**Background**

A contractor inspects and repairs pipelines, valves and cables on the sea bed. It needs a light work-class ROV with two manipulator arms, so that one hand can steady while the other works. Its ship, winch and deck gear exist already. A small subsea machine shop will build twelve vehicles a year.

**Goals**

- Work at 3,000 m, in water of 0 to 30 °C, on 12 kW.
- Two five-function arms (four turning movements and a grip). Each reaches at least 950 mm from shoulder to fingertip and holds 5 kg at full reach in water.
- Hands that take objects 10 to 120 mm across and squeeze with at least 100 N at the fingertips.
- Thrust of at least 900 N ahead and sideways, and 600 N upward. The vehicle stays level while both arms hold their loads.
- Live video of both hands, of the ground ahead and of one flank, with 12,000 lm of light.
- It rises by itself if power fails: 0 to 5 kg buoyant.
- The electronics come out on deck with the vehicle in its cradle and the arms on.

**Constraints**

- The tether is given: 18 mm across, from above, with 3,000 V at 400 Hz, 5 A and one optical fibre.
- The crane has one hook.
- The ship's cradle carries the vehicle along its two long lower edges, on bearers at 1,180 mm centres. It is open between them.
- Without arms and tether gear: at most 1.4 m wide, 1.8 m long and 1.0 m high. Complete, at most 700 kg in air.
- Build cost at most €280,000, without tether and ship's gear.
- The shop has no qualified aluminium welder, and there is no money for moulds or dies.

## Design

### What 3,000 m does to a seal

The sea presses with 1,025 × 9.81 × 3,000 = 30 MPa. On a dry joint with a 46 mm seal land, that pushes the hub inward with 30 MPa × 1,662 mm² = 50 kN. A dry grip drive would have its 10 mm rod pushed in with 2.4 kN, more than the grip needs. So every drive is filled with oil at 0.4 bar over the sea. The main electronics and the cameras stay dry.

| Question | Chosen | Alternative, and why it loses |
|---|---|---|
| Joints | electric, in oil | dry: 50 kN on the output bearings of shoulder and elbow, 136 kN on the swing's; hydraulic: adds pump, valves and a second power system |
| Transformer | thin-walled oil can | dry hull: its 156 × 160 mm section needs a 223 mm bore and, in the pod's proportions, a 28 mm wall |
| Frame | screwed plates | welded tube: no welder |
| Upright thrusters | three | two side by side: no hold on pitch |
| Pod | aluminium | titanium: thinner, but dearer to buy and machine |

The pod has a 200 mm bore and a 25 mm wall. Hoop stress is 2 × 30 × 125² / (125² − 100²) = 167 MPa at the bore and 173 MPa at the widened ends, against a yield of about 240 MPa. A 15 mm wall would reach 246 MPa and leave no margin.

### A frame that the cradle and one hook can carry

Two 20 mm side plates, 1,600 × 500 mm, stand on the bearers. Two decks and a brace are screwed between them through tapped edges. An M20 rod ties both decks to the lifting eye. At twice the weight it sees 11.8 kN / 245 mm² = 48 MPa.

Above lies the foam float. Its roughly 0.38 m³ displaces 390 kg and weighs 174 kg, so it lifts about 216 kg. Smaller foam blocks and lead bars trim the vehicle.

### Thrust in every direction, level under load

Each thruster turns 8 N m at 1,800 rpm, which is 1.5 kW, and should give about 480 N from its 200 mm nozzle. Four lie level, the bow pair at 60° to the keel and the stern pair at 30°. Ahead they sum to 2 × 480 × (cos 60° + cos 30°) = 1,310 N. Sideways the bow pair gives 831 N, but its line of force passes 165 mm behind the vehicle's middle. The stern pair's passes 1,315 mm behind it, so to hold the heading that pair must pull back with 831 × 165 / 1,315 = 104 N. This leaves about 730 N.

A 5 kg load at full reach hangs about 1.58 m ahead of the vehicle's middle. Two such loads pitch it with 155 N m. The aft upright thruster stands about 0.86 m behind the mean of the bow two, so they take 180 N up at one end and down at the other. Stretching the arms from folded adds about 2 × 47 N m of their own weight, which makes it 290 N.

### Four joints, one construction

Swing, shoulder, elbow and wrist share one layout: frameless 48 V motor, 160:1 strain wave gear, brake, encoder and ring-shaped servo drive. There are two gear sizes. One rotor shaft serves all eight drives, which suits the cost aim.

The large motor gives 400 W / 314 rad/s × 160 × 0.7 = 143 N m, and the gear limits it to 140. I estimate forearm and hand at 10 kg in air and 6 kg in water.

| Axis | Needs | Rated / peak |
|---|---|---|
| Swing | about 63 N m, for 1 m/s of water across the arm | 140 / 200 N m |
| Shoulder | about 100 N m in water, 131 in air | 140 / 200 N m |
| Elbow | 31 for the load + 16 for itself = 47 N m in water, 57 in air | 52 / 120 N m |
| Wrist | 5 N m, for 5 kg held 100 mm off-centre | 31 / 70 N m |
| Grip | about 1,600 N at the rod | 2,000 / 3,000 N |

The swing joint has no second support, so it gets a 70 × 100 mm crossed roller bearing. Shoulder and elbow sit between two cheeks, with an acetal bush in the far one. Wrist current is limited to protect the pins that hold the palm on its stem.

### A hand driven by one rod

A roller screw pulls a crosshead, which rocks both jaws on 14 mm levers. The stroke of 9.4 mm moves the fingertips from about 2 mm to 141 mm apart. At 2,000 N the tips give 125 N at their widest and 141 N closed, before friction.

### Power, data and hoses

The can turns 3,000 V into 300 V DC for the thrusters. The pod makes 48 V for the arms and 24 V for lamps, cameras and control. Each arm has its own 45 A breaker, so one fault leaves the other arm working. Four oil circuits have a compensator each, and every thruster has its own.

The arm's 10 mm hose must not bend tighter than 35 mm. It therefore stands in a bow on each side of its clip on the upper link.

The pod's heat leaves through a 20 mm rack. Its two edge pads pass an estimated 590 W with 590 × 0.0022 / (6 × 0.024) = 9 K.

### What the shop makes, and what it buys

| Pieces | Material | Process, and what it asks |
|---|---|---|
| Side plates, decks, brace, brackets | aluminium 6061-T6 | cut from plate, drilled; joints through faces and tapped edges |
| Ballast tray, hangers | aluminium 5052-H32 | cut and bent; inside radii of 4 and 6 mm |
| Pod, thruster bodies, forearm tubes, covers | aluminium 6061-T6 | turned; round spigots with O-rings |
| Barrels, link cheeks, palms, boxes | aluminium 6061-T6 | milled; corners with a cutter's radius |
| Hubs, seal sleeves, shafts, stems | stainless 316 | turned; the arms' moving seals run on steel |
| Jaws, crossheads | stainless 316 | milled from bar |
| Propellers, beacon cages, clips | PA12 | sintered from powder; no mould |
| Nozzles | PVC | turned from tube |
| Bushes, beacon bases | acetal | turned |

Motors, gears, bearings, servo drives, connectors, compensators, foam, glass and sensors are bought.

### Building it, and getting back in

1. Build drives, thrusters, lamps, can and pod aside.
2. Load the lower deck with swing drives, can, pod and stern thrusters.
3. Fit the starboard plate, brace and junction box.
4. Lower the finished top deck with its float, then close with the port plate.
5. Hang the ballast tray and the arms, fill and bleed the oil, and trim in a tank.

Every pod lead enters by the port cap, which draws the rack out through the rear window.

### Check against the brief

- **3,000 m:** to be tested. The pod wall holds on paper, but the screw holes in its ends are still to be worked out. A plain 60 mm lid sees 106 MPa, about double at a port's edge, so the pressure test decides.
- **0 to 30 °C:** to be tested. The rack is estimated at 25 K over the sea.
- **12 kW:** to be tested. Seven thrusters at full load take 10.5 kW at their shafts alone, and about 13.7 kW with the bow pair that the sideways thrust needs, so the control board shares out the power between thrusters and arms.
- **Five functions:** met: swing, shoulder, elbow, wrist and grip.
- **Reach:** met, 450 + 485 + 156 = 1,091 mm.
- **5 kg at full reach in water:** to be tested. The elbow has only about 5 N m in hand. In air it exceeds its rating and relies on its peak.
- **Grip range:** met, about 2 to 141 mm.
- **Squeeze:** to be tested, 125 N less friction.
- **Thrust:** missed sideways, with at most 730 N while the heading is held. Before release the bow pair needs stronger motors and drives, room and new hose runs for their longer housings, and foam to trim out the added weight, none of which the model has yet. Sideways one of its two jets blows at the pod and may lose (1,310 − 1,080) / 480 = 48%, as it does ahead, so each motor must be sized for 900 / 730 × 480 × 2 / 1.52 = 779 N, at about 1.5 × (779 / 480)^1.5 = 3.1 kW, which a pull in the tank must confirm. Ahead and upward it is to be tested: the bow jets cross and graze the pod, one arm crosses a lift jet, and bow and lift thrusters then draw in through their nozzles' blunt ends, which may need a bell mouth too. I expect about 1,080 N ahead and 730 N up.
- **Level under load:** to be tested.
- **Video:** four cameras cover these views; fields of view to be tested.
- **Light:** to be tested. Five lamps of 43 W should give 15,000 lm.
- **Buoyancy:** to be tested; the estimate is 2 kg. From 0 to 30 °C it shifts by 0.59 m³ × 6.4 kg/m³ = 3.8 kg, so trim it for each site. It can't lift even one held 5 kg load, and without power the brakes keep the jaws shut: they need a release.
- **Electronics out on deck:** met, though the cap clears the window's edge by only 2 mm and the port stern thruster by 3 mm.
- **Tether, hook and cradle:** met. Tether and single eye are on top, and the side plates stand at 1,180 mm centres. There are no skids, so the vehicle always needs its cradle.
- **Size:** met, 1,241 mm over the side beacon, 1,608 mm long over the port camera's dome, 897 mm from tray bolts to lifting eye.
- **Mass:** estimated at 600 kg, to be weighed.
- **Cost:** not costed; quotes and shop hours must be summed against €280,000 before release. Shared joint parts, the aluminium pod, flat plates and mould-free nylon serve it.

The hose bows are the arms' weak spot. They stand 115 mm and more off the link's middle and can touch a side plate, lamp or camera. The controller's keep-out zone must include them, which isn't in the model yet. The fingers are sized for 200 N at one tip. The wrist's 70 N m peak could put 930 N on a tip 75 mm off its axis, so it must not be turned hard against a single fingertip. This stays open until its peak is cut to 200 N × 0.075 m = 15 N m or the fingers are strengthened.

design.py (build123d, millimetres) builds the pieces and their assembly, and ends with product, the parts list, where each made piece names the folder of its shop programs. Its other words: bodies: what moves as one, the first standing still; joins: how the copies of a body hold; joints: a tree, each at 0 in the pose drawn; loops: pins that close a linkage; couples: gears, screws, belts and cables; cables: drawn only; order: each copy with the way it comes from, and how far; show: about six seconds of the product at work; yearly: how many are made in a year; spec: the ratings, loads, sizes and flows of such a product; drives: what moves each axis; tools: tool points with their payload; balances: it walks, flies, swims or balances; tolerances: datums, sizes and fits that matter, by piece. Part 1 of 5:

FILE: design.py
"""A tethered electric work vehicle for 3000 m, with seven thrusters and two five-function arms."""

import functools
import math
from collections import defaultdict, namedtuple

from build123d import *


# ---- Frame. The bow faces -y, and starboard is -x.
WIDTH, LENGTH, PLATE = 1200, 1600, 20
INSIDE = WIDTH / 2 - PLATE
KEEL, SIDE_HEIGHT, SIDE_CORNER = 474, 500, 25
SIDE_WINDOWS, SIDE_RAIL = [(105, 860), (950, 1550)], 65
LOW, TOP, LINER = KEEL + 28, KEEL + 470, 1.5  # undersides of the decks, and the sheet under the top deck
FLOOR, CEILING, ROOF = LOW + PLATE, TOP - LINER, TOP + PLATE
TOP_FRONT, LOW_FRONT, LOW_BACK, LOW_EAR = 5, 645, 1420, (45, 1580)
TOP_SCREWS = [35 + 255 * k for k in range(7)]
LOW_SCREWS = [670 + 220 * k for k in range(5)]
TWIN_WINDOWS = [(25, 540, 45, 110), (115, 350, 135, 225), (25, 135, 250, 370), (60, 135, 400, 545), (60, 135, 575, 690), (145, 540, 840, 1060), (25, 125, 840, 1170),
                (145, 540, 1105, 1350), (145, 540, 1395, 1555), (25, 125, 1450, 1555)]  # on both sides of the top deck
TOP_WINDOWS = TWIN_WINDOWS + [(-x1, -x0, y0, y1) for x0, x1, y0, y1 in TWIN_WINDOWS] + [(-540, -260, 280, 390), (-540, -420, 420, 690), (420, 540, 215, 480), (160, 540, 510, 690)]
LOW_WINDOWS = [(-220, 220, 950, 1380), (-545, -425, 950, 1310), (280, 545, 950, 1310), (-545, -460, 680, 910), (460, 545, 680, 910), (35, 240, 690, 810)]
WINDOW_CORNER, JET_WAY, JET_RIM = 15, 110, 150  # the lower deck's back bar bows round the jet of the aft lift thruster
FLOOD_HOLE, FLOOD_HOLES = 12, [p for x0, x1, y0, y1 in TOP_WINDOWS for p in ((x0 + 20, y0 + 20), (x1 - 20, y1 - 20))]  # in the liner under each window
BRACE_FRONT, BRACE_WIDTH, BRACE_SHELF = (310, 530), 60, 190  # its front edge at both sides; where it widens under the junction box
BRACE_SCREWS = {-1: (326, 354), 1: (555, 620)}
ANODES = [(s * x, y) for s in (-1, 1) for x, y in ((500, 930), (500, 1345), (200, 1400))]
ANODE, ARM_ANODE, ARM_ANODE_SCREWS = (80, 30, 22), (30, 56, 10), 36
CEILING_CLIPS = [(120, 705, 180), (-260, 705, 180)] + [(14 - INSIDE, 830 + 180 * k, 90) for k in range(3)]  # place and heading; for the cable of the stern camera
CLIP_SHEET, CLIP_REACH = 1.6, 7.5

# ---- Float
FLOAT_SIDE = [(4, -24), (1600, -24), (1594, 290), (1445, 305), (1345, 140), (910, 140), (760, 257), (10, 276)]  # it is cut off at the deck
FLOAT_BLENDS = {1594: 80, 1445: 60, 1345: 90, 910: 280, 760: 140}
FLOAT_HALF, FLOAT_DRAFT, FLOAT_EDGE, FLOAT_BLANK = 578, 6, 20, 340
FLOAT_BOSS_AT, FLOAT_BOSS = (-228, 80), (46, 46, 20)
WELLS, WELL_RADIUS = [(-280, 532), (280, 368), (0, 1310)], 118  # the upright thrusters blow down behind and ahead of the slanted brace, and behind the pod
TETHER_AT, LIFT_AT, TETHER_WELL, LIFT_WELL = (0, 495), (0, 715), (52, 85), 27  # the tether's well widens upward, so that its limiter can bend
VENTS, CROSS_VENT, VENT = (-470, -120, 120, 470), 450, (20, 8)  # grooves under the foam, which lead the air from the deck's windows to the wells
FLOAT_BOLTS = [(s * x, y) for s in (-1, 1) for x, y in ((250, 125), (500, 765), (520, 1082), (280, 1372))]
PAD_AT, PAD, PAD_SCREWS = (288, 150), (245, 170, 48), (190, 110)
CAGE, CAGE_BAR, CAGE_FLOOR = 62, 7, 3
TOP_BEACON, SIDE_BEACON, BEACON_THREAD, BEACON_STEM, BEACON_BASE = (-459, 91), (116, 193), (28, 1.5), 10, 26
TETHER_D, SOCKET, TETHER_HOLE, POST_FLANGE, POST_CIRCLE, POST_SPIGOT, POST_TOP = 18, (44, 50), 36, (96, 10), 80, 40, 106
LIMITER_FOOT, LIMITER_TOP, LIMITER_ROOT, LIMITER_TIP, LIMITER_CUFF, LIMITER_MOUTH = 60, 446, 64, 30, 46, (9, 40)
LIFT_ROD, LIFT_ROD_LENGTH, LIFT_POST, LIFT_EYE = 20, 775, 50, 265  # ties both decks to the lifting eye, whose post takes the side pull
FOAM_BOLTS, FOAM_THREAD = 175, 18  # the trim blocks: size, depth of the screws' seats, places and turn. The mid ones lie flat over the jets of the bow thrusters
FOAM_BLOCKS = {"Bow foam block": ((345, 152, 305), 112, [(-98, 472.5), (98, 472.5)], 90), "Mid foam block": ((375, 445, 30), 22, [(-317.5, 1082), (317.5, 1082)], 0)}

# ---- Thrusters
MOTOR_D, MOTOR_LENGTH, MOTOR_BORE, MOTOR_MOUTH, MOTOR_SEAT, MOTOR_SPIGOT = 90, 170, 80, 83, 81, 20
MOTOR_SCREWS, MOTOR_SCREW_IN, MOTOR_STEP, MOTOR_SEAL_IN, TAIL_POCKET, TAIL_BLEED = (60, 180, 300), 6, 10, 15.5, (29, 17, 12), 120
FLANGE_D, FLANGE, FLANGE_CIRCLE, NOSE_TIP, TAIL, TAIL_PORT = 116, 8, 103, 40, 12, 32
SEAL_ROOM, SEAL_HEAD, SEAL_SEAT, SEAL_FACE, SEAL_SHAFT = 30, 28, (27, 7), 17, 14.96  # a face seal for a 15 mm shaft, DIN 24960; the shaft is relieved, so that its bearing slides past
MOTOR_COMPENSATOR = (44, 46)
PROP_D, PROP_FOOT, PROP_LENGTH, PROP_BORE, PROP_PITCH, PROP_PIN, PROP_WASHER = 196, 43, 32, 12, 200, 47, 2
BLADE = [(12, 28, 11), (55, 56, 7), (100, 66, 3.5)]  # radius, chord, thickness
NOZZLE_FRONT, NOZZLE_BACK, NOZZLE_BORE, NOZZLE_D, NOZZLE_CIRCLE, BELL_MOUTH = 16, 112, 200, 226, 216, (4, 18)
GUARD_WIRE, GUARD_SPAN, GUARD_LEG, GUARD_BEND, GUARD_DEPTHS = 4, 211, 38, 7, (12, 16.5)
BRACKET_RISE, BRACKET_FOOT, BRACKET_SCREWS = 133.5, 76, 50
BOW_THRUSTER, STERN_THRUSTER = (354, 761, 60), (410, 1405, 30)  # x, y and the angle to the keel
SPIDER = (60, 112, 20)  # the opening round an upright thruster: radii and spoke

# ---- Lamps and cameras; z runs along the beam from the back face
LAMP_D, LAMP_BACK, LAMP_LENGTH, CAMERA_D, CAMERA_LENGTH = 92, 76, 74, 90, 104
PORT_D, PORT_THREAD, PORT_NOSE, PORT_SEAT, BEZEL_LIP = 74, 84, 14, 10, 4
LED_BOARD, LED_SCREWS, REFLECTOR, CAMERA_BORE, CAMERA_FLOOR = 66, 22, 12, 50, 20
DOME, DOME_CENTRE, DOME_GASKET = (34, 26), 6, 0.25  # radii; its whole foot bears on the seat, through a gasket that evens the load
CAMERA_BODY, CAMERA_BODY_AT = (32, 30, 58), 3
CAMERA_SCREWS, LED_WIRES, LED_OIL = [(-20, 0), (20, 0)], [(-2.1, -20.5), (2.1, -20.5)], (0, -25)  # wires and oil come through the back port
LAMP_BLEED, LAMP_SPOT = 53, 6.3
DIP, HANGER, HANGER_WIDTH, HANGER_BEND, HANGER_TAIL, HANGER_CORNER, HANGER_LEG = 18, 5, 48, 6, 16, 46, 43
HANGER_DROP, HANGER_SCREWS, BACK_SCREWS, BACK_PORT = 34, 26, 5, {"lamp": 22, "camera": 19.5}
SPACER_D, SPACER_BORE, SPACERS = 24, 10, {"Short post": 16, "Middle post": 38, "Long post": 108}
LAMPS = [(-230, 312, -22, "Middle post"), (-89, 187, -22, "Middle post"), (10, 225, -5, "Long post"), (81, 182, 28, "Middle post"), (204, 248, 30, "Long post")]  # x, y, heading
LIGHT_BOX, LIGHT_BOX_SCREWS, LIGHT_BOX_ROOM, GASKET_SEAT = (190, 60, 70), 132, (104, 40, 62), (7, 2.4)
LIGHT_BOXES = [(-440, 245), (450, 155)]
LIGHT_PORTS = [(x, z) for z in (-20, -48) for x in (-32, 0, 32)]
SPARE_PORTS, LIGHT_BLEED = [(0,), (1, 2)], -7
CAMERAS = [(-416, 188, -12, "Short post"), (LIGHT_BOXES[1][0] - LIGHT_BOX_SCREWS / 2, LIGHT_BOXES[1][1], 10, None), (-413, 1373, -60, "Middle post")]

GASKET, SQUEEZED = 3, 2.6  # rubber sheet, free and fitted
CAN_AT, CAN, CAN_WALL, CAN_HEIGHT, CAN_FLOOR, CAN_LID, CAN_TIES, CAN_FEET = (-160, 785), 250, 10, 178, 20, 12, 212, 160
CAN_PILOT, CAN_CORD, CAN_GROOVE, CAN_BEND = 3, 3, (4, 2.4), 9  # floor and lid enter the wall, and seat on its faced ends round an O-ring
TRANSFORMER, TRANSFORMER_AT, TRANSFORMER_BOLTS = (216, 156, 160), 20, (140, 80)  # it stands aft, and leaves a bay for the tails of the lid's connectors
TERMINALS, TERMINALS_AT = (40, 62, 24), (78, -89)  # covered stud terminals at its top, which reach out over the bay: 3000 V to starboard, 300 V to port
CAN_PORTS, CAN_OIL, CAN_BLEED, CAN_DRAIN = [(-25, -87), (25, -87)], (15, 0), (-70, 0), 14
CAN_EARTH, WALL_EARTH, POD_EARTH, LUG, LEAK_PROBE = (0, -45), (-66, 110), (-48, 22), (16, 0.8), (0, -92)
BOX_AT, BOX, BOX_WALL, BOX_FRONT, BOX_LID, BOX_CORNER = (345, 535), (272, 194, 92), 14, 6, 10, 11
BOX_SCREWS = [(x, y) for x in (-129, -43, 43, 129) for y in (-90, 90)] + [(-129, 0), (129, 0)]
BOX_PORTS = {1: (68, 40), -1: (-20,)}  # heights in the port and the starboard wall
BOX_TOP_PORTS, BOX_BLEED, BOX_DRAIN = (-105, 105, 60, -60), 0, -62
TERMINAL_AT, TERMINAL_SCREWS, SWITCH_AT, SWITCH = (0, -30), 150, (0, 35), (50, 100, 24)
TRAY_AT, TRAY, TRAY_SHEET, TRAY_BEND, TRAY_LIP, TRAY_SCREWS = (44, 784), (436, 272, 90), 3, 4, 28, 200
LEAD, LEAD_BOLTS = (42, 200, 24), 80
STERN_LEADS, TRAY_LEADS = {(557, 1478): 2}, {(150, 0): 1}  # places and counts; they leave the oil-filled vehicle level and just buoyant
PROBE_X, LOG_AT, LOG, LOG_SCREWS = 62, (-351, 1151), (140, 74), 90
COMPENSATORS = {"can": (70, 880), "junction box": (340, 884), "port arm": (180, 880), "starboard arm": (-340, 884)}
COMPENSATOR, COMPENSATOR_SCREWS, LEVEL_SOCKET = (96, 180), 50, (24, 16, 55)  # the level sensor's right-angle socket: length, width and height
POD_Y, POD_Z, POD_D, POD_BORE, POD_LENGTH, POD_SEAT, POD_LID, POD_SPIGOT, POD_CIRCLE = 1074, FLOOR + 141, 250, 200, 680, 202, 30, 30, 226
POD_CAP, CAP_SEAT, POD_SEALS, POD_CORD, POD_GROOVE, BACKUP = 244, POD_SEAT - 0.07, (-10, -21), 4, 6.2, 1.4  # an H8/f7 fit, with two O-rings and their back-up rings
POD_FEET, POD_FOOT, POD_FOOT_SCREWS, STRAP, STRAP_SCREWS, STRAP_EAR = 500, 200, 170, 276, 300, (320, 16)
# Every lead enters by the port cap, which draws the rack out through the side window: circle and angle
POD_PORTS = {"port stern thruster": (150, 18), "starboard stern thruster": (150, 42), "aft lift thruster": (150, 66), "starboard bow thruster": (150, 90), "starboard lift thruster": (150, 114),
             "port bow thruster": (150, 138), "port lift thruster": (150, 162), "supply": (80, 60), "depth": (80, 120),
             "levels": (150, 198), "lamps": (150, 222), "port arm": (150, 246), "starboard arm": (150, 270), "cameras": (150, 300), "log": (150, 330)}
RACK, RACK_ANGLE, RACK_SCREWS, HEAT_PAD = (616, 196, 20), (40, 5, 60), 36, (600, 2.2)
WIRE_HOLES, GROMMET = [(255, 75), (255, -75), (-100, -75)], 20
DRIVE_BOX, DRIVE_PLACES = (68, 84, 40), [74 * k - 270 for k in range(7)]
Unit = namedtuple("Unit", "x y size turn on_top")
POD_UNITS = {"Main contactor": Unit(243, 0, (50, 64, 50), 0, True), "Fuse rail": Unit(-42, 72, (24, 480, 26), 90, True), "Precharge module": Unit(170, -72, (24, 60, 26), 90, True),
             "Insulation monitor": Unit(60, -72, (24, 70, 26), 90, True), "Converter 48 V": Unit(160, 0, (150, 76, 40), 0, False), "Converter 24 V": Unit(45, 0, (60, 76, 30), 0, False),
             "Fibre multiplexer": Unit(-28, 0, (60, 76, 30), 0, False), "Gyro": Unit(-92, 0, (44, 60, 40), 0, False),
             "Shunt regulator": Unit(170, -72, (24, 100, 26), 90, False), "Level module": Unit(40, -72, (24, 60, 20), 90, False)}
BOARD, BOARD_AT, BOARD_HOLES, BOARD_POST, PCB = (110, 130), -185, (100, 120), 8, 1.6
BOARD_PLUGS = {"supply": (-42, 30), "lamps": (20, 42), "contactor": (37, 42), "CAN": (42, 4), "multiplexer": (-42, -22), "gyro": (-42, -42), "leak": (-14, -50), "cameras": (-42, 0)}

# ---- Joint drives
Gear = namedtuple("Gear", "size outer circle screw screw_length spline cup cup_d boss boss_circle boss_screw pilot bearing bearing_width stator air_gap barrel watts lasting peak brake")
SMALL = Gear(20, 70, 62, 3, 50, 7.5, 29, 50, 34, 24, 5, 16, 52, 7, 50, 32, 82, 200, 64, 120, 0.6)  # lasting: the gear's limit for average torque, N m; the brake slips before the gear's peak
LARGE = Gear(25, 85, 75, 4, 60, 10, 34, 62, 42, 30, 6, 20, 65, 10, 65, 42, 94, 400, 140, 200, 1.2)
RATIO, EFFICIENCY, MOTOR_RPM, GEAR_SCREWS = 160, 0.7, 3000, 16
JOINT_SPEED = 6 * MOTOR_RPM // RATIO
PEEL, NIP = 0.3, 0.03  # a laminated shim is peeled until it clamps the split outer ring of a crossed roller bearing by so much
FRONT, COVER_LIP, HUB_D, HUB_FACE, HUB_CIRCLE, HUB_PILOT, HUB_THREAD, LAND_D, SHIM = 35, 6, 40, 38, 30, 2, 10.5, 46, 0.2
NECK_D, CAVITY_D, STACK_CIRCLE, STUB, STUB_FLAT, WAVE = 68, 60, 44, 14, 6.2, (1, 7.5)
# From the underside of the circular spline, toward the back:
PLATE_BACK, MOTOR_FLOOR, WALL_BACK, BRAKE_BACK, ENCODER_BACK, DRIVE_BACK, SOCKET_BACK, NECK_END, CAP_END = -3, -29, -35, -46, -51, -54.6, -59, -60, -77
CAP_FLOOR, CAP_BORE, CAP_SCREW, CAP_SCREW_TIP = 7, 56, 45, MOTOR_FLOOR - 0.5
SOCKET_ANGLES, SOCKET_CIRCLE, DRIVE_SOCKET = (30, 210), 29, (11, 8)  # the servo drive's inlet and outlet
FUSE_ANGLE, FUSE_CIRCLE, FUSE = 315, 47, (3, 10, 3)
WRIST_BRAKE = 0.25  # N m: it holds 40 at the hand, and slips at 57 at most, before the stem's pins are overloaded
CAP_ANGLES, STACK_ANGLES, LEAD_ANGLE, CAP_PORTS, CAP_BLEED = (0, 120, 240), (90, 270), 180, [(4, 16), (4, -16)], (-22, 0)
SWIVEL = 125  # so turned, the connectors on the end caps clear the screws, and pass through the idler cheek's bushes
# The swing joint has no second support, and carries the whole arm on a larger bearing
SWING_BEARING, SWING_FRONT, SWING_FACE, SWING_HUB, SWING_LAND, SWING_HUB_CIRCLE, SWING_SCREWS = 22, 41, 44, 70, 76, 48, 8
SWING_NOSE, SWING_FLANGE, SWING_CIRCLE, SWING_FLANGES, SWING_SEAL = 112, 140, 126, (10, 8), 14
SWING_CAP_END, SWING_CAP_FLOOR, SWING_CAP_SCREW = -87, 12, 50
SWING_PORTS = {"supply": (36, 300, 30), "shoulder": (42, 60, 30), "oil": (42, 180, -40)}  # circle, angle and swivel

# ---- Arms
ARM_X, ARM_Y, ARM_Z = 360, 715, LOW - 52
BLOCK, BLOCK_NOSE, BLOCK_POCKET, DROOP = 82, 67, (62, 60), 5
ROD_D, ROD_BORE, ROD_SPIGOT, COLLAR, BASE_LINK = 66, 54, 30, (76, 8), 348
SHOULDER_LUG, ELBOW_LUG, LUG_SCREWS, LUG_PILOT = (50, 33), (45, 32), (50, 30), 20
ANODE_PAD, ANODE_ANGLE = 47, 150  # on the elbow barrel
UPPER_LINK, LINK_HEIGHT, CHEEK, CHEEK_GAP, BUSH_D, POCKET = 450, 62, 10, 36, 72, 6
LINK_POCKETS = [(72, 198, -26, 26), (210, 395, 3, 26), (210, 395, -26, -3)]
LINK_SLOT = (126, 44, 7, 118)  # place, length, width, angle
CORE, CORE_WINDOWS, CORE_SKIN = (54, 372), [(90, 197), (228, 354)], 4
LINK_SCREWS = [(s, y) for s in (82, 219, 362) for y in (-14.5, 14.5)]
LINK_DOWELS, LINK_SEAM = (63, 204), 204
LINK_CLIP, LINK_VENTS, ROD_VENTS = (212, -8), (245, 337), 40  # a hose clip, and holes that let the sea in and the air out
HUB_CAP = (80, 6, 63, 14)  # rim and crown: diameter and height
FOREARM, TUBE_D, TUBE_BORE, TUBE_MOUTH, TUBE_SEAT, TUBE_SPIGOT, RING_D = 485, 108, 98, 100.4, 99, 24, 112
ROOT_CONE, TUBE_START, RING, WRIST_DISC, WRIST_AT = 62, 66, (222, 230), 465, 219
TUBE_SCREWS, TUBE_SCREW_IN, TUBE_STEP, TUBE_SEAL_IN = (20, 110, 200, 290), 9, 13.5, 19
STUDS, STUD_SPOT = [107 + 78 * k for k in range(5)], (10, 0.5)  # the forearm's bleed screws, each on a spot face
ARM_HOSE, FOREARM_HOSE, SUPPLY_CORE, ARM_CORE, FOREARM_CORE, CAN_PAIR, FOREARM_BUNDLE = 10, 8, 3.6, 3, 1.7, 2, 4.5
CAMERA_CABLE = 7
CONDUIT_ANGLE, CONDUIT_RADIUS, LEAD_RADIUS, CLIPS = 55, 62, 42, (101, 250, 410)
GRIP_AT, GRIP_D, GRIP_BACK, GRIP_SCREW_AT = 335, 78, -76, -68  # the grip motor along the forearm
STEM_D, STEM_NECK, STEM_SEAT, STEM_BEARING, STEM_PIN, PUSH_ROD = 25, 24.5, 23, 458, 8, 10
STEM_PIN_HOLE = STEM_PIN - 0.03  # the pins are pressed into the palm, and slide into the stem
ROD_BUSH, ROD_BUSH_NOSE, ROD_GLAND = (14, 13), 3, (13, 2.4)  # the push rod's seal passes the pins' holes untouched in the bush's wider seat, and is eased into its gland behind them
THRUST_PLATE, STEM_FLANGE, LOCK_NUT = 4, 7, (25, 5)
NUT_AT, NUT_LENGTH, LEAD_OF_SCREW = 24, 24, 1
# The hand, from the face of the wrist
PALM_WIDTH, JAW_WIDTH, TONGUE, KNUCKLE, KNUCKLE_D, LEVER, NOSE_D = 54, 37.6, 16, (54, 50), 8, 14, 6
CLOSE, OPEN, CROSSHEAD, CROSSHEAD_LIPS = 5, 4.4, (84.4, 24), (3, 3.5)
SLIPPER, SLIPPER_LIP, SLIPPER_HEEL, JAW_BUSH, SEAM = 9, 0.8, 1.5, (10, 15), (1, 0.4)  # each jaw's nose rocks in a bronze slipper, which lies flat in the crosshead
SLOT, LEVER_BLEND, KNUCKLE_PIN = SLIPPER + 0.1, 3.5, (KNUCKLE_D - 0.03, PALM_WIDTH - 0.1)
PALM_FLOOR = KNUCKLE[1] - CLOSE - SLOT / 2 - CROSSHEAD_LIPS[0]
PALM_ROOF = KNUCKLE[1] + OPEN + SLOT / 2 + CROSSHEAD_LIPS[1]
PALM_BACK, PALM_BRIDGE = PALM_FLOOR - 15, 31
JAW_STEP, SECOND_KNUCKLE, PRONG_DOWEL, JAW_END, FINGER_SEAM = 24, 34, 47, 53, 76
PRONG = [(8, JAW_STEP + 0.1), (8, 54), (6, 72), (-3, 98), (-9, 106), (-17, 106), (-16, 98), (-10, 72), (-8, 54), (-8, JAW_STEP + 0.1)]

Pose = namedtuple("Pose", "side swing lift bend roll")
POSES = {"starboard": Pose(-1, -1, 20, 79, 31), "port": Pose(1, 13, 30, 54, 33)}
SWING_IN, SWING_OUT, LIFT_RANGE, BEND_RANGE = 26, 94, (-45, 45), (-35, 115)

# ---- Standard parts
PITCH = {3: 0.5, 4: 0.7, 5: 0.8, 6: 1, 8: 1.25, 10: 1.5, 20: 2.5}
CLEAR = {3: 3.4, 4: 4.5, 5: 5.5, 6: 6.6, 8: 9, 10: 11, 20: 22}
HEAD = {3: 5.5, 4: 7, 5: 8.5, 6: 10, 8: 13, 10: 16}
KEY = {3: 2.5, 4: 3, 5: 4, 6: 5, 8: 6, 10: 8}
BUTTON = {5: (9.5, 2.75), 8: (14, 4.4), 10: (17.5, 5.5)}
NUTS = {5: (8, 4.7), 8: (13, 6.8), 10: (16, 8.4), 16: (24, 8), 20: (30, 18)}
WASHERS = {8: (8.4, 16, 1.6), 10: (10.5, 20, 2), 20: (21, 37, 3)}
BEARINGS = {"6802": (15, 24, 5), "6805": (25, 37, 7), "6202": (15, 35, 11), "3202": (15, 35, 15.9), "QJ202": (15, 35, 11), "61808": (40, 52, 7), "RB4010": (40, 65, 10), "RB7013": (70, 100, 13)}
SMALL_PORT, ARM_PORT, LARGE_PORT, SUPPLY_PORT = (10, 1), (12, 1), (16, 1.5), (20, 1.5)  # connector stems: thread and pitch
SMALL_ELBOW, ARM_ELBOW, LARGE_ELBOW = (17, 13, 18), (19, 15, 17), (26, 22, 28)  # right-angle connectors: diameter, height and reach
BLEED = 4  # every oil room has a bleed screw at its top
PRESS, SLIP, JOURNAL = 0.015, 0.05, 15.01  # interference, play, and the seat of a 15 mm bearing
CENTRING, PILOTING = 0.02, 0.01  # the play of the spigots and pilots that keep a strain wave gear on its axis: H7/g6

UP, DOWN = (0, 0, 1), (0, 0, -1)
FLIP = Rot(180, 0, 0)
ORIGIN = Location()
ON_BASE = (Align.CENTER, Align.CENTER, Align.MIN)
UNDER = (Align.CENTER, Align.CENTER, Align.MAX)


# ---------------------------------------------------------------- Features
def turned(*corners, mode=Mode.ADD):
    """Revolves a half section about Z. A corner is (diameter, z), or (diameter, z, chamfer)."""
    points, outline = [Vector(c[0] / 2, c[1]) for c in corners], []
    for k, (corner, point) in enumerate(zip(corners, points)):
        neighbours = (points[k - 1], points[(k + 1) % len(points)])
        outline += [point + (n - point).normalized() * corner[2] for n in neighbours] if len(corner) > 2 else [point]
    with BuildSketch(Plane.XZ) as section:
        Polygon(*outline, align=None)
    revolve(section.sketch, Axis.Z, mode=mode)


def gland(d, z, cord, inward=False, way=1):
    """The corners of an O-ring groove at z in a face of diameter d, for 20% of squeeze; way is the way the section runs along z."""
    root, half = d + (1.6 if inward else -1.6) * cord, way * round(min(0.68 * cord, cord / 2 + 0.4), 1)
    return (d, z - half), (root, z - half), (root, z + half), (d, z + half)


def lead_in(mouth, seat, z, way):
    """The corners of a 15 degree cone that eases an O-ring from a wider bore at z into its seat."""
    return (mouth, z), (seat, z + way * round((mouth - seat) / 2 / math.tan(math.radians(15)), 1))


@functools.cache
def cutter(*corners):
    """A hole's tool, whose first flank runs on a little above the face."""
    (d, _), (below, z) = corners[:2]
    with BuildPart() as tool:
        turned((0, 0.2), (d + 0.2 * (below - d) / z, 0.2), *corners[1:])
    return tool.part


def cut(places, *corners):
    with Locations(*places):
        add(cutter(*corners), mode=Mode.SUBTRACT)


def drilled(places, d, depth, point=False):
    """Holes down from each place, through or ending in the drill's point."""
    cut(places, (d, 0), (d, -depth), (0, -depth - 0.3 * d * point))


def tapped(places, size, depth, pitch=None):
    """Blind threads, drilled three pitches deeper."""
    pitch = pitch or PITCH[size]
    core, end = size - pitch, -depth - 3 * pitch
    cut(places, (size, 0), (size, -depth), (core, -depth), (core, end), (0, end - 0.3 * core))


def ported(places, port, thread_depth, depth):
    """Threads whose core holes go on through."""
    size, pitch = port
    cut(places, (size, 0), (size, -thread_depth), (size - pitch, -thread_depth), (size - pitch, -depth), (0, -depth))


def counterbored(places, size, depth, sunk):
    d = HEAD[size] + (0.5 if size < 5 else 1)
    cut(places, (d, 0), (d, -sunk), (CLEAR[size], -sunk), (CLEAR[size], -depth), (0, -depth))


def countersunk(places, size, depth):
    d = 2.24 * size + 0.4
    cut(places, (d, 0), (CLEAR[size], (CLEAR[size] - d) / 2), (CLEAR[size], -depth), (0, -depth))


def circle_of(d, z, angles, flip=False):
    return [Rot(0, 0, a) * Pos(d / 2, 0, z) * (FLIP if flip else Location()) for a in angles]


def spaced(count, start=0):
    return [start + 360 * k / count for k in range(count)]


def round_about(d, z, angles):
    """Places on a cylinder, their z outward."""
    return [Rot(0, 0, a) * Pos(d / 2, 0, z) * Rot(0, 90, 0) for a in angles]


def level(points, z, flip=False):
    return [Pos(p[0], p[1], z) * (FLIP if flip else Location()) for p in points]


def corners_of(w, h=None, at=(0, 0)):
    return [(at[0] + a * w / 2, at[1] + b * (w if h is None else h) / 2) for a in (-1, 1) for b in (-1, 1)]


def pair(span, at=(0, 0), angle=0):
    return [(at[0] + s * span / 2 * math.cos(math.radians(angle)), at[1] + s * span / 2 * math.sin(math.radians(angle))) for s in (-1, 1)]


def sideways(side, x, ys, z):
    """Places on a face that looks along +x or -x."""
    return [Pos(side * x, y, z) * Rot(0, side * 90, 0) for y in ys]


def openings(boxes, radius):
    """Cuts rounded openings (x0, x1, y0, y1) out of the open sketch."""
    for x0, x1, y0, y1 in boxes:
        with Locations(((x0 + x1) / 2, (y0 + y1) / 2)):
            RectangleRounded(x1 - x0, y1 - y0, radius, mode=Mode.SUBTRACT)


def ring(outer, inner, z0, z1):
    with BuildPart() as part:
        turned((inner, z0), (outer, z0), (outer, z1), (inner, z1))
    return part.part


# ---------------------------------------------------------------- Frame
def thruster_frame(side, bow):
    """A level thruster: z toward its propeller, y toward the foot of its bracket."""
    x, y, angle = BOW_THRUSTER if bow else STERN_THRUSTER
    sine, cosine = math.sin(math.radians(angle)), math.cos(math.radians(angle))
    axis, foot = (Vector(side * sine, -cosine, 0), Vector(UP)) if bow else (Vector(-side * sine, cosine, 0), Vector(DOWN))
    return Location(Plane((side * x, y, CEILING - BRACKET_RISE if bow else FLOOR + BRACKET_RISE), x_dir=foot.cross(axis), z_dir=axis))


def bracket_feet(bow):
    return [tuple((thruster_frame(side, bow) * Pos(x, BRACKET_RISE, -PLATE / 2)).position)[:2] for side in (-1, 1) for x, _ in pair(BRACKET_SCREWS)]


def hung_from_top():
    """The M8 screws that come up through the liner."""
    posts = [p[:2] for p in LAMPS + CAMERAS if p[3]]
    return posts + [p for at in LIGHT_BOXES for p in pair(LIGHT_BOX_SCREWS, at)] + [p for _, _, places, turn in FOAM_BLOCKS.values() for at in places for p in pair(FOAM_BOLTS, at, turn)]


def tray_screws():
    return corners_of(TRAY[0] + TRAY_LIP + 2, TRAY_SCREWS, TRAY_AT)


def pod_feet():
    return corners_of(POD_FEET, POD_FOOT_SCREWS, (0, POD_Y))


def post_screws(z):
    return [Pos(*TETHER_AT) * p for p in circle_of(POST_CIRCLE, z, spaced(4, 45))]


def compensator_feet():
    return [p for at in COMPENSATORS.values() for p in pair(COMPENSATOR_SCREWS, at, 90)]


def lead_bolts(stacks):
    return [p for at in stacks for p in pair(LEAD_BOLTS, at, 90)]


def box_feet():
    return pair(BOX[0] - BOX_WALL, (BOX_AT[0], BOX_AT[1] + BOX[2] / 2))


def side_plate(side):
    with BuildPart() as part:
        with BuildSketch():
            RectangleRounded(LENGTH, SIDE_HEIGHT, SIDE_CORNER, align=Align.MIN)
            openings([(y0, y1, SIDE_RAIL, SIDE_HEIGHT - SIDE_RAIL) for y0, y1 in SIDE_WINDOWS], SIDE_CORNER)
        extrude(amount=PLATE)
        rows = [(y, TOP + PLATE / 2 - KEEL) for y in TOP_SCREWS] + [(y, LOW + PLATE / 2 - KEEL) for y in LOW_SCREWS]
        drilled(level(rows, PLATE), CLEAR[8], PLATE)
        countersunk(level([(y, LOW + PLATE / 2 - KEEL) for y in BRACE_SCREWS[side]], PLATE * (side > 0), side < 0), 8, PLATE)
    return part.part


def make_starboard_side_plate():
    return side_plate(-1)


def make_port_side_plate():
    return side_plate(1)


def make_top_deck():
    with BuildPart() as part:
        with BuildSketch(mode=Mode.PRIVATE) as spider:
            Circle(SPIDER[1])
            Circle(SPIDER[0], mode=Mode.SUBTRACT)
            for angle in (0, 90):
                Rectangle(2 * SPIDER[1] + 2, SPIDER[2], rotation=angle, mode=Mode.SUBTRACT)
            fillet(spider.vertices(), 6)
            Circle(MOTOR_D / 2 + 0.3)
        with BuildSketch():
            with Locations((0, LENGTH / 2)):
                Rectangle(2 * INSIDE, LENGTH - 2 * TOP_FRONT)
            openings(TOP_WINDOWS, WINDOW_CORNER)
            with Locations(*WELLS):
                add(spider.sketch, mode=Mode.SUBTRACT)
            with Locations(TETHER_AT):
                Circle(TETHER_HOLE / 2, mode=Mode.SUBTRACT)
        extrude(amount=PLATE)
        drilled([Pos(*at) * p for at in WELLS for p in circle_of(FLANGE_CIRCLE, PLATE, spaced(4, 45))], 6, PLATE)
        drilled(level(hung_from_top(), PLATE) + post_screws(PLATE), 8, PLATE)
        drilled(level(FLOAT_BOLTS, PLATE), CLEAR[10], PLATE)
        drilled(level([LIFT_AT], PLATE), CLEAR[LIFT_ROD], PLATE)
        countersunk(level(bracket_feet(True), PLATE), 8, PLATE)
        tapped(level(CEILING_CLIPS, 0, True), 5, 10.5)
        tapped([p for side in (-1, 1) for p in sideways(side, INSIDE, TOP_SCREWS, PLATE / 2)], 8, 23)
    return part.part


def make_deck_liner():
    with BuildPart() as part:
        with BuildSketch():
            with Locations((0, LENGTH / 2)):
                Rectangle(2 * INSIDE - 2, LENGTH - 2 * TOP_FRONT)
            for points, d in ((WELLS, 2 * SPIDER[1]), ([TETHER_AT], TETHER_HOLE + 2), ([LIFT_AT], CLEAR[LIFT_ROD] + 1), (FLOAT_BOLTS, CLEAR[10] + 1),
                              (hung_from_top() + bracket_feet(True), CLEAR[8] + 1), ([p[:2] for p in CEILING_CLIPS], CLEAR[5] + 1), (FLOOD_HOLES, FLOOD_HOLE)):
                with Locations(*points):
                    Circle(d / 2, mode=Mode.SUBTRACT)
        extrude(amount=LINER)
    return part.part


def make_lower_deck():
    ear, end = LOW_EAR
    with BuildPart() as part:
        with BuildSketch():
            with Locations((0, (LOW_FRONT + end) / 2)):
                Rectangle(2 * INSIDE, end - LOW_FRONT)
            openings([(ear - INSIDE, INSIDE - ear, LOW_BACK, LENGTH + 100)], WINDOW_CORNER)
            with Locations(WELLS[-1]):
                Circle(JET_RIM)
                Circle(JET_WAY, mode=Mode.SUBTRACT)
            openings(LOW_WINDOWS, WINDOW_CORNER)
            with Locations(*pair(2 * ARM_X, (0, ARM_Y))):
                Circle(SWING_NOSE / 2 + 0.2, mode=Mode.SUBTRACT)
        extrude(amount=PLATE)
        drilled([Pos(*at) * p for at in pair(2 * ARM_X, (0, ARM_Y)) for p in circle_of(SWING_CIRCLE, PLATE, spaced(SWING_SCREWS, 180 / SWING_SCREWS))], 6, PLATE)
        drilled(level(tray_screws(), PLATE), 6, PLATE)
        drilled(level(ANODES + pair(LOG_SCREWS, LOG_AT), PLATE), 8, PLATE)
        drilled(level(corners_of(CAN_FEET, at=CAN_AT) + bracket_feet(False) + compensator_feet() + lead_bolts(STERN_LEADS), PLATE), CLEAR[8], PLATE)
        countersunk(level(pod_feet(), 0, True), 8, PLATE)
        drilled(level([LIFT_AT], PLATE), CLEAR[LIFT_ROD], PLATE)
        tapped([p for side in (-1, 1) for p in sideways(side, INSIDE, LOW_SCREWS, PLATE / 2)], 8, 23)
    return part.part


def make_brace():
    near, far = BRACE_FRONT
    shelf = near + BRACE_WIDTH + (far - near) * (BRACE_SHELF - 40 + INSIDE) / (2 * INSIDE)
    with BuildPart() as part:
        with BuildSketch():
            Polygon((-INSIDE, near), (INSIDE, far), (INSIDE, LOW_FRONT - 2), (BRACE_SHELF, LOW_FRONT - 2), (BRACE_SHELF - 40, shelf), (-INSIDE, near + BRACE_WIDTH), align=None)
        extrude(amount=PLATE)
        drilled(level(box_feet(), PLATE), CLEAR[6], PLATE)
        tapped([p for side in (-1, 1) for p in sideways(side, INSIDE, BRACE_SCREWS[side], PLATE / 2)], 8, 23)
    return part.part


# ---------------------------------------------------------------- Float
def float_heart():
    """The float, less its edge radius all round."""
    with BuildPart() as part:
        with BuildSketch(Plane.YZ) as side:
            Polygon(*FLOAT_SIDE, align=None)
            for y, radius in FLOAT_BLENDS.items():
                fillet(min(side.vertices(), key=lambda v: abs(v.X - y)), radius)
            offset(amount=-FLOAT_EDGE)
        extrude(amount=WIDTH / 2, both=True)
        with BuildSketch(Plane.XZ):
            half = FLOAT_HALF - FLOAT_EDGE
            Polygon((-half - FLOAT_DRAFT, -FLOAT_BLANK), (half + FLOAT_DRAFT, -FLOAT_BLANK), (half - FLOAT_DRAFT, FLOAT_BLANK), (FLOAT_DRAFT - half, FLOAT_BLANK), align=None)
        extrude(amount=-LENGTH - 100, mode=Mode.INTERSECT)
    return part.part


def on_float_top(x, y):
    (back, low), (front, high) = FLOAT_SIDE[-2:]
    slope = (low - high) / (back - front)
    return Pos(x, y, high + slope * (y - front)) * Rot(math.degrees(math.atan(slope)), 0, 0)


def beacon_seats():
    y, z = SIDE_BEACON
    lean = FLOAT_DRAFT / FLOAT_BLANK
    return [on_float_top(*TOP_BEACON), Pos(lean * z - FLOAT_HALF, y, z) * Rot(0, math.degrees(math.atan(lean)) - 90, 0)]


def float_inserts():
    """Size and places of the threaded inserts that are bonded into the foam."""
    return {10: level(FLOAT_BOLTS, 0, True), 8: beacon_seats() + [on_float_top(*PAD_AT) * p for p in level(corners_of(*PAD_SCREWS), 0)]}


def make_float():
    foam, (width, depth), ends = offset(float_heart(), FLOAT_EDGE, mode=Mode.PRIVATE), VENT, (TOP_WINDOWS[0][2], max(w[3] for w in TOP_WINDOWS))
    with BuildPart() as part:
        add(foam)
        split(bisect_by=Plane.XY)
        with BuildSketch(Plane(on_float_top(*FLOAT_BOSS_AT))):
            RectangleRounded(*FLOAT_BOSS[:2], 8)
        extrude(amount=FLOAT_BOSS[2], both=True)
        for points, radius in ((WELLS, WELL_RADIUS), ([LIFT_AT], LIFT_WELL)):
            drilled(level(points, FLOAT_BLANK), 2 * radius, FLOAT_BLANK)
        with Locations(TETHER_AT):
            Cone(*TETHER_WELL, on_float_top(*TETHER_AT).position.Z + 5, align=ON_BASE, mode=Mode.SUBTRACT)
        with BuildSketch():
            with Locations(*[(x, sum(ends) / 2) for x in VENTS]):
                SlotOverall(ends[1] - ends[0], width, rotation=90)
            with Locations((0, CROSS_VENT)):
                Rectangle(VENTS[-1] - VENTS[0], width)
        extrude(amount=depth, mode=Mode.SUBTRACT)
        for size, places in float_inserts().items():
            drilled(places, size, 45)
    return part.part


def make_top_pad():
    with BuildPart() as part:
        with BuildSketch():
            RectangleRounded(PAD[0], PAD[1], 6)
        extrude(amount=PAD[2])
        counterbored(level(corners_of(*PAD_SCREWS), PAD[2]), 8, PAD[2], 15)
    return part.part


def make_beacon_cage():
    gap = CAGE - 2 * CAGE_BAR
    with BuildPart() as part:
        Box(CAGE, CAGE, CAGE, align=ON_BASE)
        with Locations((0, 0, CAGE / 2)):
            Box(CAGE, gap, gap, mode=Mode.SUBTRACT)
            Box(gap, CAGE, gap, mode=Mode.SUBTRACT)
        with Locations((0, 0, CAGE_FLOOR)):
            Box(gap, gap, CAGE, align=ON_BASE, mode=Mode.SUBTRACT)
        drilled([Pos(0, 0, CAGE_FLOOR)], CLEAR[8], CAGE_FLOOR)
    return part.part


def make_beacon_base():
    with BuildPart() as part:
        turned((CLEAR[8], 0), (38, 0, 0.5), (38, BEACON_BASE, 1), (BEACON_THREAD[0], BEACON_BASE), (BEACON_THREAD[0], 7), (CLEAR[8], 7))
    return part.part


def make_beacon():
    with BuildPart() as part:
        turned((0, -BEACON_STEM), (BEACON_THREAD[0], -BEACON_STEM, 0.8), (BEACON_THREAD[0], 0), (32, 0), (32, 24), (0, 24))
        fillet(part.edges().sort_by(Axis.Z)[-1], 14)
    return part.part


def make_tether_post():
    """Holds the tether's socket down on the deck. Post, socket and limiter stay on the tether, whose plug passes the deck's hole."""
    (flange, thick), bore, seat = POST_FLANGE, SOCKET[0] + 0.1, SOCKET[1] + 0.2
    with BuildPart() as part:
        turned((bore, 0, 0.8), (flange, 0, 0.5), (flange, thick, 0.5), (LIMITER_ROOT - 6, thick), (LIMITER_ROOT - 6, LIMITER_FOOT, 0.5), (POST_SPIGOT, LIMITER_FOOT), (POST_SPIGOT, POST_TOP, 2),
               (TETHER_D + 2, POST_TOP, 2), (TETHER_D + 2, seat), (bore, seat))
        drilled(circle_of(POST_CIRCLE, thick, spaced(4, 45)), CLEAR[8], thick)
    return part.part


def make_bend_limiter():
    """A polyurethane taper that bends with the tether, and ends in a bell mouth."""
    bore, seat, (flare, length) = (TETHER_D + 1) / 2, POST_SPIGOT / 2 + 0.1, LIMITER_MOUTH
    throat, mouth = (bore, LIMITER_TOP - length), (bore + flare, LIMITER_TOP)
    with BuildPart() as part:
        with BuildSketch(Plane.XZ):
            with BuildLine():
                Polyline(throat, (bore, POST_TOP + 0.5), (seat, POST_TOP + 0.5), (seat, LIMITER_FOOT), (LIMITER_ROOT / 2, LIMITER_FOOT), (LIMITER_ROOT / 2, POST_TOP + 20),
                         (LIMITER_TIP / 2, LIMITER_TOP - length), (LIMITER_CUFF / 2, LIMITER_TOP - 8), (LIMITER_CUFF / 2, LIMITER_TOP), mouth)
                TangentArc(throat, mouth, tangent=(0, 1))
            make_face()
        revolve(axis=Axis.Z)
    return part.part


def make_tether_socket():
    with BuildPart() as part:
        turned((TETHER_D + 1, SOCKET[1]), (*SOCKET, 1), (SOCKET[0], 0), (TETHER_HOLE - 4, 0), (26, -30), (TETHER_D + 1, -30))
    return part.part


def make_lift_post():
    return ring(LIFT_POST, CLEAR[LIFT_ROD], 0, LIFT_EYE)


def make_lifting_eye():
    with BuildPart() as part:
        turned((LIFT_ROD, 0), (40, 0), (40, 12), (30, 20), (LIFT_ROD, 20))
        with Locations((0, 0, 40)):
            Torus(28, 8, rotation=(0, 90, 0))
        drilled([Pos(0, 0, 24)], LIFT_ROD, 24)
    return part.part


def make_foam_block(size, seat):
    with BuildPart() as part:
        Box(*size, align=UNDER)
        drilled(level(pair(FOAM_BOLTS), 0), CLEAR[8], size[2])
        drilled(level(pair(FOAM_BOLTS), -size[2], True), 24, size[2] - seat)
    return part.part


# ---------------------------------------------------------------- Thrusters
def spigot(z, way):
    """The screw seat and O-ring land of nose and tail, from the shoulder at z to the tip. The ring passes the screw holes in the wider mouth."""
    seat, land, step = MOTOR_MOUTH - SLIP, MOTOR_SEAT - SLIP, z + way * (MOTOR_STEP - 0.5)
    return (seat, z), (seat, step, 0.4), (land, step), *gland(land, z + way * MOTOR_SEAL_IN, 2, way=way), (land, z + way * MOTOR_SPIGOT, 0.8)


def motor_screws(d, z, way):
    return round_about(d, z + way * MOTOR_SCREW_IN, MOTOR_SCREWS)


def make_thruster_tube():
    def mouth(z, way):
        return [(MOTOR_MOUTH, z, 0.6), *lead_in(MOTOR_MOUTH, MOTOR_SEAT, z + way * MOTOR_STEP, way), (MOTOR_SEAT, z + way * (MOTOR_SPIGOT + 1)), (MOTOR_BORE, z + way * (MOTOR_SPIGOT + 1.5))]

    with BuildPart() as part:
        turned((MOTOR_D, 0, 0.3), *mouth(0, -1), *mouth(-MOTOR_LENGTH, 1)[::-1], (MOTOR_D, -MOTOR_LENGTH, 0.3))
        countersunk(motor_screws(MOTOR_D, 0, -1) + motor_screws(MOTOR_D, -MOTOR_LENGTH, 1), 4, 5)
    return part.part


def make_thruster_nose():
    with BuildPart() as part:
        turned(*spigot(0, -1), (35 - PRESS, -MOTOR_SPIGOT, 0.5), (35 - PRESS, -2), (SEAL_ROOM, -2), (SEAL_ROOM, SEAL_FACE), *lead_in(SEAL_SEAT[0] + 1, SEAL_SEAT[0], SEAL_FACE, 1),
               (SEAL_SEAT[0], SEAL_FACE + SEAL_SEAT[1]), (18, SEAL_FACE + SEAL_SEAT[1]), (18, NOSE_TIP, 0.5), (44, NOSE_TIP), (72, FLANGE + 4), (72, FLANGE), (FLANGE_D, FLANGE, 0.5), (FLANGE_D, 0, 0.5))
        drilled(circle_of(FLANGE_CIRCLE, FLANGE, spaced(4, 45)), CLEAR[6], FLANGE)
        tapped(motor_screws(MOTOR_MOUTH - SLIP, 0, -1), 4, 10)
    return part.part


def make_thruster_tail():
    radius, width, depth = TAIL_POCKET
    with BuildPart() as part:
        turned(*spigot(0, 1), (35, MOTOR_SPIGOT, 0.5), (35, 8.8), (29, 8.8), (29, 2), (SMALL_PORT[0], 2), (SMALL_PORT[0], -TAIL), (MOTOR_D, -TAIL, 2), (MOTOR_D, 0, 0.3))
        with BuildSketch(Plane.XY.offset(MOTOR_SPIGOT)):  # takes the stator's keyed plug and the slack of its lead
            SlotArc(CenterArc((0, 0), radius, -28, 56, mode=Mode.PRIVATE), width)
        extrude(amount=-depth, mode=Mode.SUBTRACT)
        ported([Pos(TAIL_PORT, 0, -TAIL) * FLIP], SMALL_PORT, 10, TAIL + MOTOR_SPIGOT - depth)
        ported(circle_of(2 * TAIL_PORT, -TAIL, [TAIL_BLEED], True), (BLEED, PITCH[BLEED]), 8, TAIL + MOTOR_SPIGOT)
        tapped(motor_screws(MOTOR_MOUTH - SLIP, 0, 1), 4, 10)
    return part.part


def make_thruster_shaft():
    back, shoulder, end = MOTOR_SPIGOT - MOTOR_LENGTH, PROP_FOOT - PROP_WASHER, PROP_FOOT + PROP_LENGTH
    with BuildPart() as part:
        turned((0, back - 11), (JOURNAL, back - 11, 0.5), (JOURNAL, back), (20, back, 0.3), (20, -18, 0.3), (JOURNAL, -18), (JOURNAL, -2), (SEAL_SHAFT, -1.5), (SEAL_SHAFT, shoulder, 1),
               (PROP_BORE, shoulder), (PROP_BORE, end - 1, 0.5), (7.7, end - 1), (7.7, end + 2), (10, end + 2), (10, end + 16, 1), (0, end + 16))
        drilled(round_about(PROP_BORE, PROP_PIN, [0]), 4 - PRESS, PROP_BORE)
    return part.part


def make_propeller():
    middle = PROP_FOOT + PROP_LENGTH / 2
    with BuildPart(mode=Mode.PRIVATE) as blade:
        for radius, chord, thickness in BLADE:
            with BuildSketch(Plane.YZ.offset(radius)), Locations((0, middle)):
                Ellipse(chord / 2, thickness / 2, rotation=math.degrees(math.atan(PROP_PITCH / (2 * math.pi * max(radius, 20)))))
        loft()
        Cylinder(PROP_D / 2, 4 * middle, rotation=(0, 0, 90), mode=Mode.INTERSECT)
    with BuildPart() as part:
        turned((0, PROP_FOOT), (44, PROP_FOOT), (44, middle + 6), (36, PROP_FOOT + PROP_LENGTH), (0, PROP_FOOT + PROP_LENGTH))
        with PolarLocations(0, 4, 45):
            add(blade.part)
        drilled([Pos(0, 0, PROP_FOOT + PROP_LENGTH)], PROP_BORE + 0.3, PROP_LENGTH)
        with Locations((0, 0, PROP_PIN + 2.3)):
            Box(31, 4.3, 10, align=UNDER, mode=Mode.SUBTRACT)  # takes the drive pin
    return part.part


def make_propeller_washer():
    return ring(24, PROP_BORE + 0.1, PROP_FOOT - PROP_WASHER, PROP_FOOT)


def make_nozzle():
    bore, outer, (flare, length) = NOZZLE_BORE / 2, NOZZLE_D / 2, BELL_MOUTH
    throat, mouth = (bore, NOZZLE_FRONT + length), (bore + flare, NOZZLE_FRONT)
    with BuildPart() as part:
        with BuildSketch(Plane.XZ):
            with BuildLine():
                Polyline(throat, (bore, NOZZLE_BACK - 30), (bore + 1, NOZZLE_BACK), (bore + 10, NOZZLE_BACK), (outer, NOZZLE_FRONT + length), (outer, NOZZLE_FRONT + 1), (outer - 1, NOZZLE_FRONT), mouth)
                TangentArc(throat, mouth, tangent=(0, -1))
            make_face()
        revolve(axis=Axis.Z)
        tapped(circle_of(NOZZLE_CIRCLE, NOZZLE_FRONT, spaced(4), True), 4, 13)
        for angle, depth in zip((0, 90), GUARD_DEPTHS):
            drilled(circle_of(GUARD_SPAN, NOZZLE_BACK, (angle, angle + 180)), GUARD_WIRE + 0.1, depth, True)
    return part.part

def make_nozzle_spider():
    with BuildPart() as part:
        with BuildSketch(Plane.XY.offset(FLANGE)) as outline:
            Circle(FLANGE_D / 2)
            for angle in (0, 90):
                SlotOverall(NOZZLE_D, 11, rotation=angle)
            fillet(outline.vertices().filter_by(lambda v: Vector(v.X, v.Y).length < FLANGE_D / 2 + 1 and v.X * v.Y), 10)
            Circle(36.3, mode=Mode.SUBTRACT)
        extrude(amount=NOZZLE_FRONT - FLANGE)
        drilled(circle_of(FLANGE_CIRCLE, NOZZLE_FRONT, spaced(4, 45)), CLEAR[6], NOZZLE_FRONT - FLANGE)
        drilled(circle_of(NOZZLE_CIRCLE, NOZZLE_FRONT, spaced(4)), CLEAR[4], NOZZLE_FRONT - FLANGE)
    return part.part


def make_guard_wire():
    half = GUARD_SPAN / 2
    with BuildPart() as part:
        with BuildLine(Plane.XZ):
            FilletPolyline((-half, 0), (-half, GUARD_LEG), (half, GUARD_LEG), (half, 0), radius=GUARD_BEND)
        with BuildSketch(), Locations((-half, 0)):
            Circle(GUARD_WIRE / 2)
        sweep()
        chamfer(part.edges().group_by(Axis.Z)[0], 0.5)
    return part.part


def make_thruster_bracket():
    with BuildPart() as part:
        with BuildSketch() as outline:
            Circle(FLANGE_D / 2 + 3)
            Polygon((-20, 0), (20, 0), (20, BRACKET_RISE - 55), (BRACKET_FOOT / 2, BRACKET_RISE - 32), (BRACKET_FOOT / 2, BRACKET_RISE),
                    (-BRACKET_FOOT / 2, BRACKET_RISE), (-BRACKET_FOOT / 2, BRACKET_RISE - 32), (-20, BRACKET_RISE - 55), align=None)
            fillet(outline.vertices().filter_by(lambda v: 30 < v.Y < BRACKET_RISE - 1), 10)
            Circle(MOTOR_D / 2 + 0.3, mode=Mode.SUBTRACT)
        extrude(amount=PLATE)
        drilled(circle_of(FLANGE_CIRCLE, PLATE, spaced(4, 45)), 6, PLATE)
        tapped([Pos(x, BRACKET_RISE, PLATE / 2) * Rot(-90, 0, 0) for x, _ in pair(BRACKET_SCREWS)], 8, 22)
    return part.part


def make_thruster_stator():
    return ring(MOTOR_BORE - SLIP, 52, -145, -25)


def make_thruster_rotor():
    return ring(50, 20 + SLIP, -130, -40)


def make_seal_head():
    """Backing ring, spring, bellows and running face. It stands on the inner ring of the bearing, and turns with the shaft, in oil."""
    bore, foot = SEAL_SHAFT - 0.04, BEARINGS["3202"][2] - 18
    with BuildPart() as part:
        turned((bore, foot, 0.4), (21, foot), (21, foot + 2), (SEAL_HEAD, foot + 2, 0.5), (SEAL_HEAD, SEAL_FACE - 2, 0.5), (22, SEAL_FACE - 2), (22, SEAL_FACE), (17, SEAL_FACE), (17, foot + 8), (bore, foot + 8))
    return part.part


def make_seal_seat():
    """The standing face, which the head's spring keeps on its shoulder."""
    d, height = SEAL_SEAT
    with BuildPart() as part:
        turned((16.5, SEAL_FACE), (d + 0.04, SEAL_FACE), (d + 0.04, SEAL_FACE + height, 0.5), (16.5, SEAL_FACE + height))
    return part.part


def make_motor_compensator():
    d, height = MOTOR_COMPENSATOR
    with BuildPart() as part:
        turned((0, -7), (SMALL_PORT[0], -7), (SMALL_PORT[0], 0), (d, 0), (d, height, 5), (0, height))
    return part.part


# ---------------------------------------------------------------- Lamps and cameras
def port_nose(end):
    """The threaded nose and window seat that lamps and cameras share, from the shoulder to the seat."""
    start = end - PORT_NOSE
    return ((PORT_THREAD - 2.4, start), (PORT_THREAD - 2.4, start + 3.5), (PORT_THREAD, start + 3.5), (PORT_THREAD, end, 1), (PORT_D + 0.1, end, 0.6),
            *gland(PORT_D + 0.1, end - 4.5, 2, True, -1), (PORT_D + 0.1, end - PORT_SEAT))


def back_holes(kind, depth):
    tapped(level(pair(HANGER_SCREWS, (0, BACK_SCREWS)), 0, True), 5, 10.5)
    ported([Pos(0, -BACK_PORT[kind]) * FLIP], SMALL_PORT, 10, depth)


LAMP_FLOOR = LAMP_LENGTH - PORT_SEAT - REFLECTOR - PCB - 0.2


def make_lamp_body():
    shoulder = LAMP_LENGTH - PORT_NOSE
    fins = [c for z in (34, 42, 50) for c in ((LAMP_D, z), (LAMP_D - 12, z), (LAMP_D - 12, z + 4), (LAMP_D, z + 4))]
    with BuildPart() as part:
        turned((0, 0), (LAMP_BACK, 0, 1), (LAMP_BACK, 16), (LAMP_D, 30), *fins, (LAMP_D, shoulder, 0.5), *port_nose(LAMP_LENGTH),
               (LED_BOARD + 1, LAMP_LENGTH - PORT_SEAT), (LED_BOARD + 1, LAMP_FLOOR), (0, LAMP_FLOOR))
        back_holes("lamp", LAMP_FLOOR)
        tapped(level(pair(LED_SCREWS), LAMP_FLOOR), 3, 8)
        cut(round_about(LAMP_D, LAMP_BLEED, [90]), (9, 0), (9, -LAMP_SPOT), (BLEED, -LAMP_SPOT), (BLEED, -13), (0, -13))
    return part.part


def make_led_board():
    with BuildPart() as part:
        Cylinder(LED_BOARD / 2, PCB, align=ON_BASE)
        drilled(level(pair(LED_SCREWS), PCB), 3.2, PCB)
        drilled(level(LED_WIRES, PCB), 1.25, PCB)
        drilled(level([LED_OIL], PCB), 2.1, PCB)
    return part.part


def make_reflector():
    with BuildPart() as part:
        turned((LED_BOARD - 5, 0), (LED_BOARD + 0.8, 0, 0.3), (LED_BOARD + 0.8, REFLECTOR), (LED_BOARD - 1.5, REFLECTOR))
    return part.part


def make_lamp_window():
    with BuildPart() as part:
        turned((0, 0), (PORT_D, 0, 0.8), (PORT_D, PORT_SEAT + 0.3), (0, PORT_SEAT + 0.3))
    return part.part


def make_bezel():
    back = 1 - PORT_NOSE
    with BuildPart() as part:
        turned((PORT_THREAD, back), (LAMP_D, back, 0.5), (LAMP_D, BEZEL_LIP + 0.3, 2.5), (PORT_D - 5, BEZEL_LIP + 0.3, 1), (PORT_D - 5, 0.3), (PORT_THREAD + 0.5, 0.3), (PORT_THREAD + 0.5, -3.2), (PORT_THREAD, -3.2))
    return part.part


def make_camera_housing():
    """The dome's seat is faced flat within 0.01, and is masked against the paint."""
    with BuildPart() as part:
        turned((0, 0), (CAMERA_D, 0, 4), (CAMERA_D, CAMERA_LENGTH - PORT_NOSE, 0.5), *port_nose(CAMERA_LENGTH), (CAMERA_BORE, CAMERA_LENGTH - PORT_SEAT, 0.5), (CAMERA_BORE, CAMERA_FLOOR), (0, CAMERA_FLOOR))
        back_holes("camera", CAMERA_FLOOR)
        tapped(level(CAMERA_SCREWS, CAMERA_FLOOR), 3, 8)
    return part.part


def make_camera_dome():
    """It stands on its gasket, over the seat at z = 0."""
    outer, inner = DOME
    with BuildPart() as part:
        with Locations((0, 0, DOME_CENTRE)):
            Sphere(outer)
        split(bisect_by=Plane.XY.offset(DOME_CENTRE))
        turned((0, DOME_GASKET), (PORT_D, DOME_GASKET, 0.8), (PORT_D, PORT_SEAT + 0.3), (0, PORT_SEAT + 0.3))
        with BuildSketch(Plane.XZ):
            with BuildLine():
                Polyline((0, DOME_CENTRE + inner), (0, 0), (inner, 0), (inner, DOME_CENTRE))
                CenterArc((0, DOME_CENTRE), inner, 0, 90)
            make_face()
        revolve(axis=Axis.Z, mode=Mode.SUBTRACT)
    return part.part


def make_camera_module():
    height = CAMERA_BODY[2]
    with BuildPart() as part:
        Box(47, 8, 3, align=ON_BASE)
        with Locations((0, CAMERA_BODY_AT)):
            Box(*CAMERA_BODY, align=ON_BASE)
        turned((0, height), (30, height), (30, 92, 2), (22, 92), (20, 89), (0, 89))
        drilled(level(CAMERA_SCREWS, 3), CLEAR[3], 3)
    return part.part


def hanger_face():
    """The back face of a lamp or camera on its hanger: z along the beam, y up."""
    return Pos(HANGER_CORNER, 0, 0) * Rot(0, 90 + DIP, 0) * Rot(0, 0, 90) * Pos(0, -HANGER_DROP, 0)


def make_hanger():
    dip = math.radians(DIP)
    tip = Vector(HANGER_CORNER - HANGER_LEG * math.sin(dip), -HANGER_LEG * math.cos(dip))
    inner_corner = (HANGER_CORNER - HANGER / math.tan(math.pi / 4 - dip / 2), -HANGER)
    with BuildPart() as part:
        with BuildSketch(Plane.XZ) as side:
            Polygon((-HANGER_TAIL, 0), (-HANGER_TAIL, -HANGER), inner_corner, tip + Vector(-math.cos(dip), math.sin(dip)) * HANGER, tip, (HANGER_CORNER, 0), align=None)
            fillet(side.vertices().sort_by_distance(inner_corner)[0], HANGER_BEND)
            fillet(side.vertices().sort_by(Axis.X)[-1], HANGER_BEND + HANGER)
        extrude(amount=HANGER_WIDTH / 2, both=True)
        drilled([Location()], CLEAR[8], HANGER)
        drilled([hanger_face() * p for p in level(pair(HANGER_SCREWS, (0, BACK_SCREWS)), 0)], CLEAR[5], HANGER)
    return part.part


def make_short_post():
    return ring(SPACER_D, SPACER_BORE, 0, SPACERS["Short post"])


def make_middle_post():
    return ring(SPACER_D, SPACER_BORE, 0, SPACERS["Middle post"])


def make_long_post():
    return ring(SPACER_D, SPACER_BORE, 0, SPACERS["Long post"])


def light_ports():
    return [Pos(x, LIGHT_BOX[1] / 2, z) * Rot(-90, 0, 0) for x, z in LIGHT_PORTS]


def light_bleed():
    return Pos(LIGHT_PORTS[1][0] + 16, LIGHT_BOX[1] / 2, LIGHT_BLEED) * Rot(-90, 0, 0)
